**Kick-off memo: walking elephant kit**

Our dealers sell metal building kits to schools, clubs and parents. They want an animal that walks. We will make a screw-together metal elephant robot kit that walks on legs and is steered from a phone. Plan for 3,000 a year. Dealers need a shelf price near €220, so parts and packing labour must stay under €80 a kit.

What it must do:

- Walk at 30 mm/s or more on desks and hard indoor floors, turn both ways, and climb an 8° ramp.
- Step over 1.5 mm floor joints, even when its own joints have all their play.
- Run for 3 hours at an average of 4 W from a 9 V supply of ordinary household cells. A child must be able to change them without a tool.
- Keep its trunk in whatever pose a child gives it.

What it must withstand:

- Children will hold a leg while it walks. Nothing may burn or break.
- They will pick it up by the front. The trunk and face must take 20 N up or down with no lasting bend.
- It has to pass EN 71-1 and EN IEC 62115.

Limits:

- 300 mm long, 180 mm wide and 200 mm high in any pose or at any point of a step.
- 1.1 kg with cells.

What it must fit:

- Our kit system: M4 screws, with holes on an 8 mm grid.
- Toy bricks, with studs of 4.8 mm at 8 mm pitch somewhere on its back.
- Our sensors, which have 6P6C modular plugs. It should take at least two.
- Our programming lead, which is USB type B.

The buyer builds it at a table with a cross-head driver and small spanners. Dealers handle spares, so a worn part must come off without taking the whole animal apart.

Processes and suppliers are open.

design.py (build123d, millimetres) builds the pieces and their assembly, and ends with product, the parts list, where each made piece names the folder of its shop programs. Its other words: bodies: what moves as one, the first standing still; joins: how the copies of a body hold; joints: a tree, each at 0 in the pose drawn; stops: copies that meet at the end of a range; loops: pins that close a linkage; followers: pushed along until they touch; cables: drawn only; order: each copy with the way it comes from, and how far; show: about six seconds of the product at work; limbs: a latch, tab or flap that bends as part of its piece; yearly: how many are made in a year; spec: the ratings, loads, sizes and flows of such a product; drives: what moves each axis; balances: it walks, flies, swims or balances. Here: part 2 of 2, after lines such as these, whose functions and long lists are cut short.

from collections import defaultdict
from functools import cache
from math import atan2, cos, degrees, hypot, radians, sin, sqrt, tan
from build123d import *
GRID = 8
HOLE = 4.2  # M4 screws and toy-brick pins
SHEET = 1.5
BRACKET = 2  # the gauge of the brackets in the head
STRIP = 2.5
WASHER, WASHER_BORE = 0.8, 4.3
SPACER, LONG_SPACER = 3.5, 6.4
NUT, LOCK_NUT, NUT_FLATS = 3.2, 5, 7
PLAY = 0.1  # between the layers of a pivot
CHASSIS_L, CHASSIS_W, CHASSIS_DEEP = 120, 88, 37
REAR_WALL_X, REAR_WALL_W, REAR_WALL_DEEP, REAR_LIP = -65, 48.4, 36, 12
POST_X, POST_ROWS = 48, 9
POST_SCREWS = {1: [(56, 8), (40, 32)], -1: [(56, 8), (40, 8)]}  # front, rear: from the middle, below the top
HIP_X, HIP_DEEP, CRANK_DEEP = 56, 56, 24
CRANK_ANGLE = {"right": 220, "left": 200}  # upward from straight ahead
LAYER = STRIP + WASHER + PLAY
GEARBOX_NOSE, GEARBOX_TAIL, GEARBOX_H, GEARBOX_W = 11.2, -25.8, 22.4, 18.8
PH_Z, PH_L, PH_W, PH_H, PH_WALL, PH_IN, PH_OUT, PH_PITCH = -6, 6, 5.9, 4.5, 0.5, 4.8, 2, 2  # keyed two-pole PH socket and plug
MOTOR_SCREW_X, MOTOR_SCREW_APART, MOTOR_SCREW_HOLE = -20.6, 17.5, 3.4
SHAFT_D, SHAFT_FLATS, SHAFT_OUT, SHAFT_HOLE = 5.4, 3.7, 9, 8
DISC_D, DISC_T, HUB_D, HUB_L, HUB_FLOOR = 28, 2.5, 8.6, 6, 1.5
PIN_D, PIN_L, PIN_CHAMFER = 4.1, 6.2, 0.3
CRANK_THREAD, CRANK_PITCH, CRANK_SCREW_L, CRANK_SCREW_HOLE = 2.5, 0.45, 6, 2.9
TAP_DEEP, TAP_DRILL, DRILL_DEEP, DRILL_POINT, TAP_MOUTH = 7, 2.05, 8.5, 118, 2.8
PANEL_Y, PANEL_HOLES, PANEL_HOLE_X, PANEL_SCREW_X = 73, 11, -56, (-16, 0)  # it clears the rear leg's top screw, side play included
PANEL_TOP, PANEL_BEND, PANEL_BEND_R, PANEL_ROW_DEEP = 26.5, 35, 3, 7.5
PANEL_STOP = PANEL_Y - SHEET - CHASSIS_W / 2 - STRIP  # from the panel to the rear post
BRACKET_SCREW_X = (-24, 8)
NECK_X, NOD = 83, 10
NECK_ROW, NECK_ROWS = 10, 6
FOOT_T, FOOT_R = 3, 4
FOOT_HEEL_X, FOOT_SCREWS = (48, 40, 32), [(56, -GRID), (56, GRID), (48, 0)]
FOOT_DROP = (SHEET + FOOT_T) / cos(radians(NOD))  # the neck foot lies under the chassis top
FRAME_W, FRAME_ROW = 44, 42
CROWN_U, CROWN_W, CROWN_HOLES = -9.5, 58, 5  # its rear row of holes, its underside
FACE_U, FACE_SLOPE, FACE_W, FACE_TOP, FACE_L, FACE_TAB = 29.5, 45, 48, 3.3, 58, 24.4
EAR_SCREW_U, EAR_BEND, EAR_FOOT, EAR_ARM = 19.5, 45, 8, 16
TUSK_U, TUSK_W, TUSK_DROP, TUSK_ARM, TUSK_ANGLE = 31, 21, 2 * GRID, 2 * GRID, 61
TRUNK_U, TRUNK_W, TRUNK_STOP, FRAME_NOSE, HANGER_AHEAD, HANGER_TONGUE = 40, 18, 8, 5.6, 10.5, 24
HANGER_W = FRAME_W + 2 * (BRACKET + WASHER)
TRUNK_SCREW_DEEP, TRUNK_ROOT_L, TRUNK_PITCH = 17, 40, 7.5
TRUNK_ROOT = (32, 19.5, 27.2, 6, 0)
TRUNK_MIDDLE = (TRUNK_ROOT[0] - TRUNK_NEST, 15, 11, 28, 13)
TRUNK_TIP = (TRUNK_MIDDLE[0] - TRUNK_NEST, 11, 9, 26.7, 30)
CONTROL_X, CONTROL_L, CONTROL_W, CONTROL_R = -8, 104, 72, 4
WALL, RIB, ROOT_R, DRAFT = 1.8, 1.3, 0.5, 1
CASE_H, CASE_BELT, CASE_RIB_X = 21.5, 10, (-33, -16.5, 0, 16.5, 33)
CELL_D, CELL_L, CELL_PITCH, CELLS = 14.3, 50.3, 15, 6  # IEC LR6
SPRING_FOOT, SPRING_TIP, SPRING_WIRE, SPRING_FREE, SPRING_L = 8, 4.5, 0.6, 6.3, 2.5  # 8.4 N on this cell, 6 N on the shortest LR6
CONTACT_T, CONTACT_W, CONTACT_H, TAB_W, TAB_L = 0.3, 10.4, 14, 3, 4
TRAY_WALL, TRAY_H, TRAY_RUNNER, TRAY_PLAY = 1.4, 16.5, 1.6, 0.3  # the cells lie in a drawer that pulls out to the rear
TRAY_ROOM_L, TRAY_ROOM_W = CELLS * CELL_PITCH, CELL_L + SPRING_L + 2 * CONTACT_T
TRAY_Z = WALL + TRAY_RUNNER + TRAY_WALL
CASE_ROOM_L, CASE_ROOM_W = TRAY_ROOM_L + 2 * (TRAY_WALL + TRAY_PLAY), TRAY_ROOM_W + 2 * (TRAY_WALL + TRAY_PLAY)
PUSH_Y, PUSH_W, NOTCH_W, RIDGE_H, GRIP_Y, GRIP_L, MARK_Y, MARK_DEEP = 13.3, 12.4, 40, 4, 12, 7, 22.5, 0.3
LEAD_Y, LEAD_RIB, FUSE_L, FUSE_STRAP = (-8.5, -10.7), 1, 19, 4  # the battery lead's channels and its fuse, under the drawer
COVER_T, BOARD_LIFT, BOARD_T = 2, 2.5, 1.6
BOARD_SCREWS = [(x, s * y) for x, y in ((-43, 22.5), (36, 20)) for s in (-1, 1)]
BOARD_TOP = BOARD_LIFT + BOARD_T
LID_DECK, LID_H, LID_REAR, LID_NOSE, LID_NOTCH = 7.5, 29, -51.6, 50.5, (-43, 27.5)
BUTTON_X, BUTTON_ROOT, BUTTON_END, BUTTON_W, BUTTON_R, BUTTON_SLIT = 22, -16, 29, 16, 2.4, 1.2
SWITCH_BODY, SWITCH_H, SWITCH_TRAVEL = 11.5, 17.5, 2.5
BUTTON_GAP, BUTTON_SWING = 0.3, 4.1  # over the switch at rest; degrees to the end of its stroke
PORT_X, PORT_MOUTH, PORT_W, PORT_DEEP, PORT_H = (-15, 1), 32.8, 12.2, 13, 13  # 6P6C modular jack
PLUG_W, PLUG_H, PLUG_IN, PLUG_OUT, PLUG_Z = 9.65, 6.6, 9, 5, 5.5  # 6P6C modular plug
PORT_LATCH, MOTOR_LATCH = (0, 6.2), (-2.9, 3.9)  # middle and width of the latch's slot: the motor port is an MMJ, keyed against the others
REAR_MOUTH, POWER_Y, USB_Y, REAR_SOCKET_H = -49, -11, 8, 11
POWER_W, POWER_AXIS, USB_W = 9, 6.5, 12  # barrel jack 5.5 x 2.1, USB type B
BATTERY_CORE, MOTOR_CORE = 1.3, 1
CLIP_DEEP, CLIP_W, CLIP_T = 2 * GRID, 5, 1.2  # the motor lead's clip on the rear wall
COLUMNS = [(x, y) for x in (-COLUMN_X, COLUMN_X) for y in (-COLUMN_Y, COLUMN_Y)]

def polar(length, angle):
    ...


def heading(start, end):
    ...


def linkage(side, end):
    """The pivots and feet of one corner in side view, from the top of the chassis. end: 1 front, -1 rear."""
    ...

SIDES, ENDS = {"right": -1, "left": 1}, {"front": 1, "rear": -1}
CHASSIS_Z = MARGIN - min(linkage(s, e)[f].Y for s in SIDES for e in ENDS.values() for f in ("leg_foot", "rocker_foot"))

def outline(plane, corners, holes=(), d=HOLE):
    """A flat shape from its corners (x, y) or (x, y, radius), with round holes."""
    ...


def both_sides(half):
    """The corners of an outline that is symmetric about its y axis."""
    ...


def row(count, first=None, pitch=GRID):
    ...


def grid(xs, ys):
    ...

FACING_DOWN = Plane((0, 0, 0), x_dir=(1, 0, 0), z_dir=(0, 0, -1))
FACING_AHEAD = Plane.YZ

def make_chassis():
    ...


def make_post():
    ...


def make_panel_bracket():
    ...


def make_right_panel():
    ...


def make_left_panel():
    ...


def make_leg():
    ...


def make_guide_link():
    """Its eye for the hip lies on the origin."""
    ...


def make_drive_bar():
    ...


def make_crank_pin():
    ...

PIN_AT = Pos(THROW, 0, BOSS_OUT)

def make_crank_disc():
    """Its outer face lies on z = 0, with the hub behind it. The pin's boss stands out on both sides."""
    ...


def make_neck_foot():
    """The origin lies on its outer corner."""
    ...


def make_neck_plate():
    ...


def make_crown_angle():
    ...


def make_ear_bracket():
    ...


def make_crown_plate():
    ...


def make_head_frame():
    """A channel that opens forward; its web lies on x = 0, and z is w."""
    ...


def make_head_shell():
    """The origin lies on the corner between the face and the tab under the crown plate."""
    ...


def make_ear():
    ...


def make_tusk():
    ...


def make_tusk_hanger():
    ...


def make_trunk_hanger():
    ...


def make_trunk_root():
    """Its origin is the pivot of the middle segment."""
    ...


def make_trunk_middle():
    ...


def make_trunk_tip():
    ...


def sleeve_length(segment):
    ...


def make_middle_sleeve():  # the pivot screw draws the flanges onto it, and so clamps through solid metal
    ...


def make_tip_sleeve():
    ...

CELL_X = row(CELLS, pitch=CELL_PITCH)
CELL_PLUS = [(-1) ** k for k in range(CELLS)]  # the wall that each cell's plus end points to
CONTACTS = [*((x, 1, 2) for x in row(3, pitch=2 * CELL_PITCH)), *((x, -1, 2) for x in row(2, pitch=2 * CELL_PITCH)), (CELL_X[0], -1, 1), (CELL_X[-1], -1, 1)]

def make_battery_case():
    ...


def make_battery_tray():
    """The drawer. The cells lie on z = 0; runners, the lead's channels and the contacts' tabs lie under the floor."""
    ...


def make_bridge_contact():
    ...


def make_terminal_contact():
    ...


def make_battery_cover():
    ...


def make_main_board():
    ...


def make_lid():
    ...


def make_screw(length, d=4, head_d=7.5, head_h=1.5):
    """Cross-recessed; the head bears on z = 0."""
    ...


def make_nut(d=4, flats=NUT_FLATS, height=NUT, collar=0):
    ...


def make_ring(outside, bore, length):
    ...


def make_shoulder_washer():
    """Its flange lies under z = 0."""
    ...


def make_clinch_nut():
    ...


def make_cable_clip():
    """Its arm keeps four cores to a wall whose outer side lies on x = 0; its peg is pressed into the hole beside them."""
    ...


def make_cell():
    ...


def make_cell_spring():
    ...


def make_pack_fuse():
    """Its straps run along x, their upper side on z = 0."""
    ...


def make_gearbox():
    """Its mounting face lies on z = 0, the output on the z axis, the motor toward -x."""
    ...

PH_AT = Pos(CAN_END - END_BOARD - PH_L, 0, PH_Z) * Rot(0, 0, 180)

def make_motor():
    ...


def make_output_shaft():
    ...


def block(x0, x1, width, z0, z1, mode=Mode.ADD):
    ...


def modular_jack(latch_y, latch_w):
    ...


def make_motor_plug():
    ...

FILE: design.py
def make_lead_plug():
    """Its axis is x; a rib on top keys it."""
    with BuildPart() as plug:
        block(-PH_IN, 0, PH_W - 2 * PH_WALL, PH_WALL - PH_H / 2, PH_H / 2 - PH_WALL)
        block(-PH_IN, 0, 1, 0, PH_H / 2)
        block(0, PH_OUT, PH_W, -PH_H / 2, PH_H / 2)
    return plug.part


def make_power_jack():
    with BuildPart() as jack:
        block(-14.4, 0, POWER_W, 0, REAR_SOCKET_H)
        with BuildSketch(Plane.YZ):
            with Locations((0, POWER_AXIS)):
                Circle(5.5 / 2)
                Circle(2.1 / 2, mode=Mode.SUBTRACT)
        extrude(amount=-9, mode=Mode.SUBTRACT)
    return jack.part


def make_power_plug():
    with BuildPart() as plug:
        axis = Axis((0, 0, POWER_AXIS), (1, 0, 0))
        section = [(-9, 1.05), (-9, 2.75), (0, 2.75), (0, 4), (12, 4, 2), (12, 0), (0, 0), (0, 1.05)]
        revolve(outline(Plane.XZ.shift_origin(axis.position), section), axis)
        with BuildSketch(FACING_DOWN.offset(-POWER_AXIS)):
            with Locations((7.8, 0)):
                Circle(3.6)
        extrude(amount=16, taper=4)
    return plug.part


def make_usb_socket():
    with BuildPart() as socket:
        block(-16.4, 0, USB_W, 0, REAR_SOCKET_H)
        extrude(outline(Plane.YZ, both_sides([(4.2, 1.7), (4.2, 8), (2.8, 9.5)])), -9, mode=Mode.SUBTRACT)
        block(-9, -0.5, 5.6, 4, 7.2)
    return socket.part


def make_switch_body():
    with BuildPart() as body:
        block(-4.9, 4.9, 9.2, 0, SWITCH_BODY)
        block(-2.3, 2.3, 4.6, SWITCH_BODY - 3 - SWITCH_TRAVEL, SWITCH_BODY, Mode.SUBTRACT)
    return body.part


def make_switch_plunger():
    with BuildPart() as plunger:
        block(-2.2, 2.2, 4.4, SWITCH_BODY - 3, SWITCH_H)
    return plunger.part


# Where each copy stands, what it moves with, and the step that puts it there

places, bodies, joints, loops, joins = defaultdict(list), defaultdict(list, frame=[]), [], [], []
UP, DOWN, AHEAD, ACROSS = Vector(0, 0, 1), Vector(0, 0, -1), Vector(1, 0, 0), Vector(0, 1, 0)


def place(piece, at, body="frame"):
    places[piece].append(at)
    bodies[body].append(name := f"{piece}-{len(places[piece])}")
    return name


def put(*copies, way=None, travel=30, then=None):
    """The copies come in from way; if that is a dead end, then is the rest of their way out."""
    if way is None:
        return {"put": list(copies)}
    return {"put": list(copies), "path": [way * travel, *then]} if then else {"put": list(copies), "from": way, "travel": travel}


def group(name, steps, way, travel=40, then=None):
    return [{"group": name, "steps": steps}, put("@" + name, way=way, travel=travel, then=then)]


def seat(point, normal, turn=0):
    """A place whose z is the normal; a nut on it has flats up and down, or fore and aft."""
    normal = Vector(normal).normalized()
    level = ACROSS if abs(normal.Z) > 0.9 else UP.cross(normal)
    return Plane(point, x_dir=level, z_dir=normal).location * Rot(0, 0, turn)


def screw(point, way, length, body="frame"):
    """A screw whose head bears at point and whose shank runs along way."""
    return put(place(f"Screw M4x{length}", seat(point, -way), body), way=-way, travel=length + 1)


def ring(piece, point, way, body="frame", travel=12, then=None):
    return put(place(piece, seat(point, way), body), way=way, travel=travel, then=then)


def bolt(point, way, length, grip, nut="Nut", body="frame", then=None):
    return [screw(point, way, length, body), ring(nut, point + way * grip, way, body, length - grip + 0.5, then)]


def hinge(name, on, moves, at, **more):
    joints.append({"name": name, "type": "hinge", "on": on, "moves": moves, "at": at, "axis": ACROSS, **more})


def flank(point, y):
    """A point of the side view, at y."""
    return Vector(point.X, y, CHASSIS_Z + point.Y)


def laid(point, y, angle, hand=1):
    """A flat piece on the flank, its x at angle above straight ahead; hand -1 turns it over."""
    return Plane(flank(point, y), x_dir=(cos(radians(angle)), 0, sin(radians(angle))), z_dir=(0, -hand, 0)).location


def fit_posts(name):
    """A nut clamps each hip screw to its post before the post goes on, while a driver still reaches the head."""
    side, wall, steps = SIDES[name], CHASSIS_W / 2, []
    out = ACROSS * side
    for which, end in ENDS.items():
        middle, hip = Vector(end * POST_X, (POST_ROWS - 1) * GRID / 2 - HIP_DEEP), flank(linkage(name, end)["hip"], side * wall)
        steps += group(f"{name} {which} post", [put(place("Post", laid(middle, side * wall, 0, -side))), *bolt(hip, out, 22, STRIP)], out)
        for x, deep in POST_SCREWS[end]:
            steps += bolt(flank(Vector(end * x, -deep), side * (wall + STRIP)), -out, 8, STRIP + SHEET)
    steps.append(put(place("Panel bracket", Pos(sum(PANEL_SCREW_X) / 2, side * wall, CHASSIS_Z) * Rot(0, 0, 90 + 90 * side)), way=out))
    for x in BRACKET_SCREW_X:
        steps += bolt(flank(Vector(x, -GRID), side * (wall + SHEET)), -out, 8, 2 * SHEET)
    return steps


def fit_drive(name):
    side, crank, angle = SIDES[name], f"{name} crank", CRANK_ANGLE[name]
    out, axle, face = ACROSS * side, Vector(0, -CRANK_DEEP), CHASSIS_W / 2 - SHEET
    mount = laid(axle, side * face, 0, -side)
    unit = [place("Gearbox", mount), place("Motor", mount), place("Output shaft", laid(axle, side * face, angle, -side), crank)]
    steps = [put(*unit, way=-out, travel=SHAFT_OUT + 0.5, then=[AHEAD * 14, DOWN * 40])]
    for z in row(2, pitch=MOTOR_SCREW_APART):
        head = flank(axle + Vector(MOTOR_SCREW_X, z), side * CHASSIS_W / 2)
        steps += [put(place("Motor screw", seat(head, out)), way=out), ring("Motor nut", head - out * (SHEET + GEARBOX_W), -out, travel=5)]
    at = laid(axle, side * (face + SHAFT_OUT + HUB_FLOOR), angle, -side)
    disc, pin = place("Crank disc", at, crank), place("Crank pin", at * PIN_AT, crank)
    joins.append([disc, pin, "overmould"])
    steps += [*group(crank, [put(pin), put(disc, way=-out)], out, SHAFT_OUT, [DOWN * 50]), put(place("Crank screw", at, crank), way=out)]
    hinge(crank, "frame", crank, flank(axle, side * face))
    return steps


def fit_corner(name, which):
    """Rocker, leg, guide link and drive bar are joined aside, then hung on the hip screw and the crank pin."""
    side, end, tag = SIDES[name], ENDS[which], f"{name} {which}"
    p, out, nut = linkage(name, end), ACROSS * side, CHASSIS_W / 2 + STRIP + NUT
    inner, middle, outer = row(3, nut + PLAY + SPACER * (end < 0), LAYER)  # inner faces of the three layers
    rocker, leg, guide, bar = (f"{tag} {part}" for part in ("rocker", "leg", "guide", "bar"))

    def strip(piece, body, point, y, angle, hand=1):
        return place(piece, laid(p[point], side * (y + STRIP / 2), angle, hand), body)

    def pivot(point, y, body):
        head = flank(p[point], side * (y - PLAY / 2))
        return [screw(head, out, 12, body), ring("Washer", head + out * (STRIP + PLAY), out, body)], ring("Lock nut", head + out * (LAYER + STRIP + PLAY), out, body)

    (knee, knee_nut), (top, top_nut), (steer, steer_nut) = pivot("knee", inner, rocker), pivot("top", middle, leg), pivot("guide", middle, guide)
    aside = [put(strip("Leg", rocker, "heel", inner, heading(p["rocker_foot"], p["heel"]), end)), *knee,
             put(strip("Leg", leg, "knee", middle, heading(p["top"], p["knee"]), end), way=out), knee_nut, *top]
    link = strip("Guide link", guide, "hip", middle, heading(p["hip"], p["guide"]))
    bush = place("Shoulder washer", seat(flank(p["hip"], side * middle), out), guide)
    joins.append([bush, link, "press"])
    aside += group(guide, [put(link), put(bush, way=-out), *steer], out)
    p["tail"] = p["pin"] - polar(GRID * (end < 0), heading(p["pin"], p["top"]))
    aside += [put(strip("Drive bar", bar, "tail", outer, heading(p["pin"], p["top"])), way=out), top_nut, steer_nut]
    hinge(bar, f"{name} crank", bar, flank(p["pin"], side * outer))
    hinge(guide, "frame", guide, flank(p["hip"], side * middle))
    hinge(f"{tag} hip", "frame", rocker, flank(p["hip"], side * inner))
    hinge(f"{tag} knee", rocker, leg, flank(p["knee"], side * middle))
    loops.extend({"between": [body, bar], "at": flank(p[point], side * outer), "axis": ACROSS} for body, point in ((guide, "guide"), (leg, "top")))
    steps = [ring("Spacer", flank(p["hip"], side * nut), out, travel=22)] if end < 0 else []
    steps += [*group(tag, aside, out), ring("Lock nut", flank(p["hip"], side * (middle + STRIP + PLAY)), out)]
    keeper = "Washer" if end > 0 else "Crank screw"
    return steps + [ring(keeper, flank(p["pin"], side * (outer + STRIP + PLAY)), out, f"{name} crank")]


CASE_AT = Pos(CONTROL_X, 0, CHASSIS_Z)
TRAY_AT = CASE_AT * Pos(0, 0, TRAY_Z)
FUSE_AT = TRAY_AT * Pos(CELL_X[-1], 0.7 - TRAY_ROOM_W / 2, -TRAY_WALL - CONTACT_T) * Rot(0, 0, 90)
LID_AT = CASE_AT * Pos(0, 0, CASE_H + COVER_T)
BOARD_AT = LID_AT * Pos(0, 0, BOARD_TOP)
MOTOR_PORT = BOARD_AT * Pos(PORT_X[1], PORT_MOUTH) * Rot(0, 0, 90)
POWER_INLET = BOARD_AT * Pos(REAR_MOUTH, POWER_Y) * Rot(0, 0, 180)
HEAD_AT = Pos(NECK_X, 0, CHASSIS_Z) * Rot(0, NOD, 0)


def on(frame, x, y, z):
    return (frame * Pos(x, y, z)).position


def fit_drawer():
    """Each contact, with a spring where a minus end meets it, drops behind its lips and has its tabs folded under the floor.

    To change the cells, pull the barrel plug, press the latch and draw the tray out: no screw is undone.
    """
    tray = place("Battery tray", TRAY_AT)
    steps = [put(tray)]
    for k, (x, wall, cells) in enumerate(CONTACTS, 1):
        at = TRAY_AT * Pos(x, wall * TRAY_ROOM_W / 2) * Rot(0, 0, 90 + 90 * wall)
        contact = place("Bridge contact" if cells == 2 else "Terminal contact", at)
        springs = [place("Cell spring", seat(on(TRAY_AT, leg, wall * (TRAY_ROOM_W / 2 - CONTACT_T), CELL_D / 2), ACROSS * -wall))
                   for leg, plus in zip(CELL_X, CELL_PLUS) if abs(leg - x) < CELL_PITCH and plus != wall]
        joins.extend([[contact, tray, "stake"], *([spring, contact, "solder"] for spring in springs)])
        steps += group(f"contact {k}", [put(contact), put(*springs, way=ACROSS * -wall)], UP) if springs else [put(contact, way=UP)]
    steps.append(put(fuse := place("Pack fuse", FUSE_AT), way=DOWN))
    for x, plus in zip(CELL_X, CELL_PLUS):
        minus = plus * (CONTACT_T + SPRING_L - TRAY_ROOM_W / 2)
        steps.append(put(place("Cell", seat(on(TRAY_AT, x, minus, CELL_D / 2), ACROSS * plus)), way=UP))
    joins.extend([[fuse, contact, "solder"], [tray, "Battery case-1", "snap"]])
    return group("drawer", steps, -AHEAD, CONTROL_L + GRIP_L)


def fit_controller():
    steps = [put(place("Battery case", CASE_AT), way=UP)]
    board = place("Main board", LID_AT * Pos(0, 0, BOARD_LIFT))
    sockets = [place("Port jack", BOARD_AT * Pos(x, side * PORT_MOUTH) * Rot(0, 0, 90 * side)) for side, x in grid(SIDES.values(), PORT_X)[:-1]]
    sockets += [place("Motor jack", MOTOR_PORT), place("Power jack", POWER_INLET), place("USB socket", BOARD_AT * Pos(REAR_MOUTH, USB_Y) * Rot(0, 0, 180))]
    switch = [place("Switch body", BOARD_AT * Pos(BUTTON_X, 0)), place("Switch plunger", BOARD_AT * Pos(BUTTON_X, 0), "plunger")]
    joins.extend([part, board, "solder"] for part in (*sockets, switch[0]))
    joints.append({"name": "power switch", "type": "slide", "on": "frame", "moves": "plunger", "at": on(BOARD_AT, BUTTON_X, 0, SWITCH_BODY), "axis": DOWN, "range": [0, SWITCH_TRAVEL]})
    steps.append(put(place("Battery cover", CASE_AT * Pos(0, 0, CASE_H)), way=UP))
    steps += group("board", [put(board), put(*sockets, way=UP), put(*switch, way=UP)], UP)
    steps.append(put(*[place("Tapping screw", BOARD_AT * Pos(*spot)) for spot in BOARD_SCREWS], way=UP))
    steps.append(put(place("Lid", LID_AT), way=UP, travel=40))
    for spot in COLUMNS:
        steps.append(screw(on(LID_AT, *spot, LID_DECK), DOWN, 40))
    return steps + fit_drawer()


def fit_trunk():
    """A hanger astride the head frame and three nested channels. Each pivot is clamped on nylon washers by a lock nut."""
    root = Pos(on(HEAD_AT, TRUNK_U, 0, TRUNK_W)) * Rot(0, -TRUNK_ROOT[4], 0)
    elbow = root * Pos(HANGER_AHEAD + SHEET - TRUNK_ROOT[1], 0, -TRUNK_ROOT_L)
    middle = Pos(elbow.position) * Rot(0, -TRUNK_MIDDLE[4], 0)
    tip = Pos(on(middle, 0, 0, -3 * TRUNK_PITCH)) * Rot(0, -TRUNK_TIP[4], 0)
    steps = [put(place("Trunk hanger", root, "trunk root")), put(place("Trunk root", elbow, "trunk root"), way=AHEAD),
             *bolt(on(root, HANGER_AHEAD + SHEET, 0, -TRUNK_SCREW_DEEP), -AHEAD, 8, SHEET + BRACKET, body="trunk root")]
    segments = (("middle", middle, "trunk root", TRUNK_ROOT[0], TRUNK_MIDDLE, 50), ("tip", tip, "trunk middle", TRUNK_MIDDLE[0], TRUNK_TIP, 40))
    for (name, at, holder, width, sizes, length), reach in zip(segments, TRUNK_RANGE[1:]):
        body = f"trunk {name}"
        steps.append(put(segment := place(body.capitalize(), at, body), way=-AHEAD))
        steps.append(put(place(f"{name.capitalize()} sleeve", seat(at.position - ACROSS * sleeve_length(sizes) / 2, ACROSS), body), way=-AHEAD))
        washers = [place("Washer", seat(at.position + ACROSS * s * (width / 2 - SHEET), ACROSS * -s), holder) for s in (-1, 1)]
        steps += [put(*washers, way=-AHEAD), *bolt(at.position + ACROSS * width / 2, -ACROSS, length, width, "Lock nut", holder)]
        hinge(body, holder, body, at.position, axis=-ACROSS, range=reach, holds_by=[washers[0], segment])
    steps = group("trunk", steps, AHEAD)
    for s in (-1, 1):
        washer = place("Washer", seat(root.position + ACROSS * s * FRAME_W / 2, ACROSS * s))
        steps += [put(washer, way=DOWN, travel=20),
                  *bolt(root.position + ACROSS * s * HANGER_W / 2, ACROSS * -s, 12, 2 * BRACKET + WASHER, "Lock nut")]
    hinge("trunk root", "frame", "trunk root", root.position, axis=-ACROSS, range=TRUNK_RANGE[0], holds_by=[washer, "Trunk hanger-1"])
    return steps


def fit_head():
    forward, up = on(HEAD_AT, 1, 0, 0) - HEAD_AT.position, on(HEAD_AT, 0, 0, 1) - HEAD_AT.position
    face = [put(place("Head frame", HEAD_AT * Pos(STRIP, 0, 0)))]
    ears = []
    for side in SIDES.values():
        out, cheek = ACROSS * side, FRAME_W / 2
        corner = Plane(on(HEAD_AT, EAR_SCREW_U - EAR_FOOT, side * cheek, FRAME_ROW), x_dir=-forward, z_dir=out).location
        face.append(put(place("Ear bracket", corner), way=out))
        arm = corner * Rot(0, -EAR_BEND, 0)
        ahead = on(arm, 0, 0, 1) - arm.position
        ears.append(put(place("Ear", arm * Pos(EAR_ARM, 0, BRACKET + SHEET / 2) * Rot(90 - 90 * side, 0, 0)), way=ahead))
        for w in (-GRID, GRID):
            face += bolt(on(corner, -EAR_FOOT, w, BRACKET), -out, 8, 2 * BRACKET)
            ears += bolt(on(arm, EAR_ARM, w, BRACKET + SHEET), -ahead, 8, BRACKET + SHEET)
        hanger = cheek + LONG_SPACER
        top, low = on(HEAD_AT, TUSK_U, 0, TUSK_W), on(HEAD_AT, TUSK_U, 0, TUSK_W - TUSK_DROP)
        slope = Vector(cos(radians(TUSK_ANGLE)), 0, -sin(radians(TUSK_ANGLE)))
        face += [ring("Long spacer", top + out * cheek, out),
                 put(place("Tusk hanger", Plane(top + out * (hanger + STRIP / 2), x_dir=-up, z_dir=out).location), way=out),
                 *bolt(top + out * (hanger + STRIP), -out, 16, STRIP + LONG_SPACER + BRACKET), ring("Spacer", low + out * (hanger + STRIP), out),
                 put(place("Tusk", Plane(low + slope * TUSK_ARM + out * (hanger + 1.5 * STRIP + SPACER), x_dir=slope, z_dir=ACROSS).location), way=out),
                 *bolt(low + out * (hanger + 2 * STRIP + SPACER), -out, 12, 2 * STRIP + SPACER)]
    steps = [put(place("Neck plate", HEAD_AT * Pos(0, 0, NECK_ROW + (NECK_ROWS - 1) * GRID / 2) * FACING_AHEAD.location), way=forward)]
    for y in (-GRID, GRID):
        steps += bolt(on(HEAD_AT, STRIP, y, NECK_ROW), -forward, 12, STRIP + FOOT_T)
    steps += [*group("face", face + fit_trunk(), forward), put(place("Crown angle", HEAD_AT * Pos(0, 0, CROWN_W) * Rot(180, 0, 0)), way=up)]
    for y in (-GRID, GRID):
        steps += bolt(on(HEAD_AT, STRIP + BRACKET, y, FRAME_ROW), -forward, 12, STRIP + 2 * BRACKET)

    def crown_screws(u, under, then=None):
        return [step for y in (-GRID, GRID) for step in bolt(on(HEAD_AT, u, y, CROWN_W + BRACKET), -up, 8, BRACKET + under, then=then)]

    shell = [put(place("Head shell", HEAD_AT * Pos(FACE_U, 0, CROWN_W))),
             put(place("Crown plate", HEAD_AT * Pos(CROWN_U + (CROWN_HOLES - 1) * GRID / 2, 0, CROWN_W)), way=up), *crown_screws(row(CROWN_HOLES, CROWN_U)[-1], SHEET)]
    return steps + ears + group("shell", shell, (forward + up).normalized(), 70) + crown_screws(CROWN_U, BRACKET, [-forward * 25])


def fit_panel(name):
    side = SIDES[name]
    panel = [put(place(f"{name.capitalize()} panel", Pos(0, side * PANEL_Y, CHASSIS_Z - GRID + PANEL_ROW_DEEP))),
             *bolt(flank(Vector(-POST_X, -GRID), side * PANEL_Y), ACROSS * -side, 8, SHEET, "Panel stop")]  # it rests on the rear post
    steps = group(f"{name} panel", panel, ACROSS * side)
    for x in PANEL_SCREW_X:  # the nuts come up from below, ahead of the bracket
        steps += bolt(flank(Vector(x, -GRID), side * PANEL_Y), ACROSS * -side, 8, 2 * SHEET, then=[AHEAD * (20 - x), DOWN * 60])
    return steps


TRUNK_RANGE = [[-34, 11], [-34, 6], [-37, 1]]  # root, middle, tip: back and forward until web meets rim
TRUNK_STOPS = {"trunk root": ["Trunk hanger-1", "Head frame-1"], "trunk middle": ["Trunk middle-1", "Trunk root-1"], "trunk tip": ["Trunk tip-1", "Trunk middle-1"]}

chassis = place("Chassis", Pos(0, 0, CHASSIS_Z))
clinch_nuts = [place("Clinch nut", seat(on(CASE_AT, *spot, -SHEET), DOWN)) for spot in COLUMNS]
order = [put(chassis), put(*clinch_nuts, way=DOWN, travel=12), *fit_posts("right"), *fit_posts("left")]
order.append(put(place("Neck foot", Pos(on(HEAD_AT, 0, 0, -FOOT_DROP))), way=DOWN))
for x, y in FOOT_SCREWS:
    order += bolt(Vector(x, y, CHASSIS_Z), DOWN, 16, SHEET + FOOT_T)
order += fit_controller()
for name in SIDES:
    order += fit_drive(name) + fit_corner(name, "front") + fit_corner(name, "rear")
order += fit_head()
order += [put(place("Motor plug", MOTOR_PORT), way=ACROSS, travel=15), put(place("Power plug", POWER_INLET), way=-AHEAD, travel=15)]
order += [put(place("Lead plug", motor * PH_AT), way=-AHEAD, travel=10) for motor in places["Motor"]]
order += fit_panel("right") + fit_panel("left")
order.append(put(place("Cable clip", Pos(REAR_WALL_X, 0, CHASSIS_Z - CLIP_DEEP)), way=-AHEAD, travel=10))
joins += [[nut, chassis, "press"] for nut in clinch_nuts] + [["Cable clip-1", chassis, "press"], ["Motor plug-1", "Motor jack-1", "snap"]]
joins += [[f"Lead plug-{k}", f"Motor-{k}", "press"] for k in (1, 2)]
joins.append(["Power plug-1", "Power jack-1", "press"])


def lead(d, points):
    return {"d": d, "finish": "black rubber", "through": [["frame", Vector(at), Vector(way).normalized()] for at, way in points]}


def motor_core(k):
    """One core of the flat lead, counted from the top: out of the left port, round the tail, under the clip, and round the rear wall to its motor's plug."""
    lie, side, z, wall = (1.5 - k) * MOTOR_CORE, 1 if k < 2 else -1, CHASSIS_Z, REAR_WALL_X - MOTOR_CORE / 2
    pole = on(places["Lead plug"][side > 0], PH_OUT, 0, 0) + UP * (0.5 if k in (0, 3) else -0.5) * PH_PITCH
    turn = CLIP_DEEP + (9 if k in (0, 3) else 11)
    return lead(MOTOR_CORE, [
        (on(MOTOR_PORT, PLUG_OUT, -lie, PLUG_Z), (0, 1, 0)), ((-20, 51, z + 33 + lie), (-1, 0, -0.1)), ((-58, 44, z + 31 + lie), (-1, -0.4, -0.2)),
        ((-84 - lie / 2, 24, z + 17 + lie), (-0.5, -0.6, -0.6)), ((-87 - lie / 2, 7 + lie, z + 3), (0.6, -0.6, -0.5)), ((-75, lie, z - 1), (1, -0.1, -0.2)),
        ((wall, lie, z - CLIP_DEEP + 4), (0, 0, -1)), ((wall, lie, z - CLIP_DEEP - 3), (0, 0, -1)), ((wall - 2, side * 10, z - turn), (-0.3, side, 0)),
        (pole + Vector(-7, -7 * side, 0), (0, side, 0)), (pole, (1, 0, 0))])


def battery_core(k):
    """Plus from the pack's fuse, minus from the rear contact's tab: along its channel under the drawer, and in a slack loop up into the barrel plug."""
    lie, y, z, rear = (k - 0.5) * BATTERY_CORE, LEAD_Y[k], -TRAY_WALL - BATTERY_CORE / 2, -CASE_ROOM_L / 2
    plug, tab, turn = on(POWER_INLET, 7.8, 0, POWER_AXIS - 16) + AHEAD * -lie, CELL_X[0] + TAB_W / 2, 6.5
    start = [((CELL_X[-1] - FUSE_STRAP / 2, y, z), (-1, 0, 0))] if k == 0 else [
        ((tab, y - 2 * turn, z), (1, 0, 0)), ((tab + turn, y - turn, z), (0, 1, 0)), ((tab, y, z), (-1, 0, 0))]
    loop = [((rear - 2, y, z), (-1, 0, 0)), ((rear - 11, y, z), (-1, 0, 0)), ((rear - 22 + lie, -21, z + 1), (0, -1, 0.1)), ((rear - 16, lie - 27, z + 2.5), (1, 0, 0.2))]
    return lead(BATTERY_CORE, [*((on(TRAY_AT, *at), way) for at, way in start + loop), (plug + Vector(0, -10, -11), (0, 1, 0.2)), (plug, (0, 0, 1))])


def copies(piece, shape):
    return [at * shape for at in places[piece]]


if __name__ == "__main__":
    assembly = Compound(children=[
        *copies("Chassis", make_chassis()),  # Chassis
        *copies("Post", make_post()),  # Post
        *copies("Panel bracket", make_panel_bracket()),  # Panel bracket
        *copies("Right panel", make_right_panel()),  # Right panel
        *copies("Left panel", make_left_panel()),  # Left panel
        *copies("Leg", make_leg()),  # Leg
        *copies("Guide link", make_guide_link()),  # Guide link
        *copies("Drive bar", make_drive_bar()),  # Drive bar
        *copies("Crank disc", make_crank_disc()),  # Crank disc
        *copies("Crank pin", make_crank_pin()),  # Crank pin
        *copies("Neck foot", make_neck_foot()),  # Neck foot
        *copies("Neck plate", make_neck_plate()),  # Neck plate
        *copies("Crown angle", make_crown_angle()),  # Crown angle
        *copies("Crown plate", make_crown_plate()),  # Crown plate
        *copies("Head frame", make_head_frame()),  # Head frame
        *copies("Head shell", make_head_shell()),  # Head shell
        *copies("Ear bracket", make_ear_bracket()),  # Ear bracket
        *copies("Ear", make_ear()),  # Ear
        *copies("Tusk hanger", make_tusk_hanger()),  # Tusk hanger
        *copies("Tusk", make_tusk()),  # Tusk
        *copies("Trunk hanger", make_trunk_hanger()),  # Trunk hanger
        *copies("Trunk root", make_trunk_root()),  # Trunk root
        *copies("Trunk middle", make_trunk_middle()),  # Trunk middle
        *copies("Trunk tip", make_trunk_tip()),  # Trunk tip
        *copies("Middle sleeve", make_middle_sleeve()),  # Middle sleeve
        *copies("Tip sleeve", make_tip_sleeve()),  # Tip sleeve
        *copies("Battery case", make_battery_case()),  # Battery case
        *copies("Battery tray", make_battery_tray()),  # Battery tray
        *copies("Bridge contact", make_bridge_contact()),  # Bridge contact

        *copies("Terminal contact", make_terminal_contact()),  # Terminal contact
        *copies("Battery cover", make_battery_cover()),  # Battery cover
        *copies("Main board", make_main_board()),  # Main board
        *copies("Lid", make_lid()),  # Lid
        *copies("Gearbox", make_gearbox()),  # Gearbox
        *copies("Motor", make_motor()),  # Motor
        *copies("Output shaft", make_output_shaft()),  # Output shaft
        *copies("Cell", make_cell()),  # Cell
        *copies("Cell spring", make_cell_spring()),  # Cell spring
        *copies("Pack fuse", make_pack_fuse()),  # Pack fuse
        *copies("Port jack", modular_jack(*PORT_LATCH)),  # Port jack
        *copies("Motor jack", modular_jack(*MOTOR_LATCH)),  # Motor jack
        *copies("Power jack", make_power_jack()),  # Power jack
        *copies("USB socket", make_usb_socket()),  # USB socket
        *copies("Switch body", make_switch_body()),  # Switch body
        *copies("Switch plunger", make_switch_plunger()),  # Switch plunger
        *copies("Motor plug", make_motor_plug()),  # Motor plug
        *copies("Lead plug", make_lead_plug()),  # Lead plug
        *copies("Power plug", make_power_plug()),  # Power plug
        *copies("Screw M4x8", make_screw(8)),  # Screw M4x8
        *copies("Screw M4x12", make_screw(12)),  # Screw M4x12
        *copies("Screw M4x16", make_screw(16)),  # Screw M4x16
        *copies("Screw M4x22", make_screw(22)),  # Screw M4x22
        *copies("Screw M4x40", make_screw(40)),  # Screw M4x40
        *copies("Screw M4x50", make_screw(50)),  # Screw M4x50
        *copies("Crank screw", make_screw(CRANK_SCREW_L, CRANK_THREAD, 7)),  # Crank screw
        *copies("Motor screw", make_screw(25, 3, 5.6, 2.4)),  # Motor screw
        *copies("Tapping screw", make_screw(6, 2.2, 4.2, 1.8)),  # Tapping screw
        *copies("Nut", make_nut()),  # Nut
        *copies("Lock nut", make_nut(collar=LOCK_NUT - NUT)),  # Lock nut
        *copies("Motor nut", make_nut(3, 5.5, 2.4, 1.6)),  # Motor nut
        *copies("Clinch nut", make_clinch_nut()),  # Clinch nut
        *copies("Cable clip", make_cable_clip()),  # Cable clip
        *copies("Washer", make_ring(9, WASHER_BORE, WASHER)),  # Washer
        *copies("Shoulder washer", make_shoulder_washer()),  # Shoulder washer
        *copies("Spacer", make_ring(7, HOLE, SPACER)),  # Spacer
        *copies("Long spacer", make_ring(7, HOLE, LONG_SPACER)),  # Long spacer
        *copies("Panel stop", make_ring(7, 4, PANEL_STOP)),  # Panel stop
    ])


def made(names, material, finish, **more):
    return {name: {"folder": name.lower().replace(" ", "_"), "material": material, "finish": finish, **more} for name in names}


def bought(name, finish, material, grams, **more):
    return {"bought": name, "finish": finish, "material": material, "grams": grams, **more}


def kit_screw(length, grade=""):
    thread = {"male": True, "d": 4, "pitch": 0.7, "from": [0, 0, 0], "to": [0, 0, -length]}
    return bought(f"M4x{length} wafer head screw{grade}, cross recess, nickel-plated", "nickel", "steel", round(0.45 + 0.08 * length, 1), threads=[thread])


def crank_thread(male, top, length):
    return [{"male": male, "d": CRANK_THREAD, "pitch": CRANK_PITCH, "from": [0, 0, top], "to": [0, 0, top - length]}]


ALUMINIUM = "aluminium 5052-H32"
GEARMOTOR = "DC gearmotor, 180 motor 9 V 3 W with suppression capacitors and PH socket, TT gearbox 1:120 with metal gears and steel shaft"
SWITCH = "latching push switch 30 V 0.1 A, spring return"

product = {
    "name": "Eight-legged elephant walking robot kit",
    "yearly": 3000,
    "pieces": {
        **made(["Chassis", "Right panel", "Left panel", "Crown plate", "Head shell", "Ear", "Trunk root", "Trunk middle", "Trunk tip"], ALUMINIUM, "#1fa32e anodised aluminium"),
        **made(["Post", "Panel bracket", "Leg", "Guide link", "Drive bar", "Neck foot", "Neck plate", "Crown angle", "Head frame", "Ear bracket",
                "Tusk hanger", "Tusk", "Trunk hanger"], ALUMINIUM, "#55565a anodised aluminium"),
        **made(["Middle sleeve", "Tip sleeve"], "aluminium 6061-T6", "aluminium"),
        **made(["Crank disc"], "acetal (POM)", "white plastic"),
        **made(["Crank pin"], "free-cutting steel 11SMnPb30", "nickel", threads=crank_thread(False, PIN_L, TAP_DEEP)),
        **made(["Battery case", "Battery tray", "Battery cover"], "ABS", "#3c3e42 plastic"),
        **made(["Bridge contact", "Terminal contact"], "steel DC01", "nickel", set=True),
        **made(["Main board"], "FR4", "black"),
        **made(["Lid"], "PC", "#1c1613 smoked translucent plastic"),
        "Gearbox": bought(GEARMOTOR, "#1c86c4 plastic", "ABS", 15),
        "Motor": bought(GEARMOTOR, "zinc steel", "steel", 29),
        "Output shaft": bought(GEARMOTOR, "steel", "steel", 2.7, threads=crank_thread(False, SHAFT_OUT, CRANK_SCREW_L)),
        "Cell": {"bought": "CELL AA", "grams": 23},
        "Cell spring": bought(f"conical battery spring {SPRING_FOOT} x {SPRING_TIP}, wire {SPRING_WIRE}, free length {SPRING_FREE}, 2.2 N/mm, nickel-plated", "nickel", "spring steel", 0.2),
        "Pack fuse": bought("resettable PTC strap fuse 15 V, 1.75 A hold", "yellow plastic", "HDPE", 0.2),
        "Port jack": bought("modular jack 6P6C 1.5 A, board mount", "black plastic", "PBT-GF30", 2),
        "Motor jack": bought("modular jack 6P6C MMJ with offset latch 1.5 A, board mount", "black plastic", "PBT-GF30", 2),
        "Power jack": bought("barrel jack 5.5 x 2.1, 3 A, board mount", "black plastic", "PBT-GF30", 1.5),
        "USB socket": bought("USB type B socket, board mount", "nickel", "brass", 3),
        "Switch body": bought(SWITCH, "black plastic", "PA6", 1),
        "Switch plunger": bought(SWITCH, "white plastic", "acetal (POM)", 0.2),
        "Motor plug": bought("modular plug 6P6C MMJ with offset latch, on a flat four-core lead", "clear", "PC", 1),
        "Lead plug": bought("PH plug, two poles, 2 A, keyed, crimped on the motor lead", "white plastic", "PA6", 0.2),
        "Power plug": bought("angled barrel plug 5.5 x 2.1 on a twin lead", "black plastic", "PVC", 4),
        **{f"Screw M4x{length}": kit_screw(length) for length in (8, 12, 16, 40, 50)},
        "Screw M4x22": kit_screw(22, " class 8.8"),  # the hips: a held leg would bend a plain one
        "Crank screw": bought("M2.5x6 washer head screw, cross recess, with nylon locking patch", "nickel", "steel", 0.6, threads=crank_thread(True, 0, CRANK_SCREW_L)),
        "Motor screw": {"bought": "ISO7045 M3x25"},
        "Tapping screw": {"bought": "TAPPING 2.2x6"},
        "Nut": {"bought": "ISO4032 M4"},
        "Lock nut": {"bought": "ISO10511 M4"},
        "Motor nut": {"bought": "ISO10511 M3"},
        "Clinch nut": {"bought": "CLINCH M4"},
        "Cable clip": bought("push-in clip for a flat lead 4 x 1, peg for a 4.2 hole", "black plastic", "PA6", 0.1),
        "Washer": {"bought": "NYLON M4", "finish": "dark grey plastic"},
        "Shoulder washer": bought(f"nylon shoulder washer M4, bore {WASHER_BORE}, flange 9 x 0.8, shank 2.4 long for a 5.2 hole", "dark grey plastic", "PA6", 0.1),
        "Spacer": bought("round spacer 7 x 4.2 x 3.5, nickel-plated brass", "nickel", "brass", 0.7),
        "Long spacer": bought("round spacer 7 x 4.2 x 6.4, nickel-plated brass", "nickel", "brass", 1.3),
        "Panel stop": bought(f"round standoff 7 x {PANEL_STOP:g}, M4 thread throughout, aluminium", "aluminium", "aluminium 6061-T6", 1.7,
                             threads=[{"male": False, "d": 4, "pitch": 0.7, "from": [0, 0, 0], "to": [0, 0, PANEL_STOP]}]),
    },
    "bodies": bodies,
    "joins": joins,
    "joints": joints,
    "loops": loops,
    "stops": [{"joint": joint, "at": end, "between": pair} for (joint, pair), ends in zip(TRUNK_STOPS.items(), TRUNK_RANGE) for end in ends],
    # Walking asks 0.033 N m of a crank to lift the body, and 0.045 on a slope of 10 degrees, before friction. A turn carries it 28 mm on.
    # A held leg puts 44 N on the crank pin, and 86 MPa into the steel shaft.
    "drives": [{"joint": f"{name} crank", "by": [f"Gearbox-{k}", f"Output shaft-{k}"], "rated": 0.12, "peak": 0.4, "speed": 540} for k, name in enumerate(SIDES, 1)],
    "balances": True,
    "limbs": [{"name": "button", "of": "Lid-1", "box": [[BUTTON_ROOT, -BUTTON_W / 2 - PLAY, LID_DECK + GRID], [BUTTON_END + PLAY, BUTTON_W / 2 + PLAY, LID_H + 1]],
               "at": on(LID_AT, BUTTON_ROOT, 0, LID_H - WALL / 2), "axis": ACROSS, "range": [0, BUTTON_SWING]}],
    "followers": [{"joint": "power switch", "between": ["Switch plunger-1", "button"], "toward": -1}],
    # Supply: six AA cells give 9 V through the pack's own fuse (1.75 A) and the barrel plug, about 2 A in the moment when both motors stall.
    # On the board a reverse diode, a resettable fuse and the button's transistor feed the motor rail (9 V), a step-down for logic, lamps and ports
    # (5 V, 0.3 A) and a regulator for the radio (3.3 V, 0.02 A). Each gearmotor (0.3 A at rated torque, 1 A stalled) has one bridge of the TB6612,
    # a resettable fuse that holds 0.35 A and trips from 0.7 A, and two cores of the flat lead, from the keyed left front port to its own plug.
    # A suppressor diode on the motor rail takes what the motors feed back as they slow down. All fuses on the board are 16 V types.
    # A shunt under each bridge shows the motor's current: over 0.6 of the stall current at the voltage given, for one second, cuts that motor off.
    # The button cuts all rails. There are no brakes, encoders or sensors.
    "cables": [*map(motor_core, range(4)), *map(battery_core, range(2))],
    "spec": {"size": [250, 165, 170], "grams": 850, "volts": 9, "watts": 4, "run_hours": 3},
    "order": order,
    "show": [
        {"move": {"button": BUTTON_SWING}, "seconds": 0.3},
        {"move": {"button": 0}, "light": True, "seconds": 0.3},
        {"move": {"right crank": 720, "left crank": 720}, "seconds": 2.2, "steady": True},
        {"move": {"right crank": 1080, "left crank": 360}, "seconds": 1.1, "steady": True},
        {"move": {"right crank": 1440, "left crank": 720}, "seconds": 1.1, "steady": True},
        {"move": {"trunk root": -15, "trunk middle": -20, "trunk tip": -20}, "seconds": 0.6},
        {"move": {"trunk root": 0, "trunk middle": 0, "trunk tip": 0}, "seconds": 0.6},
    ],
}
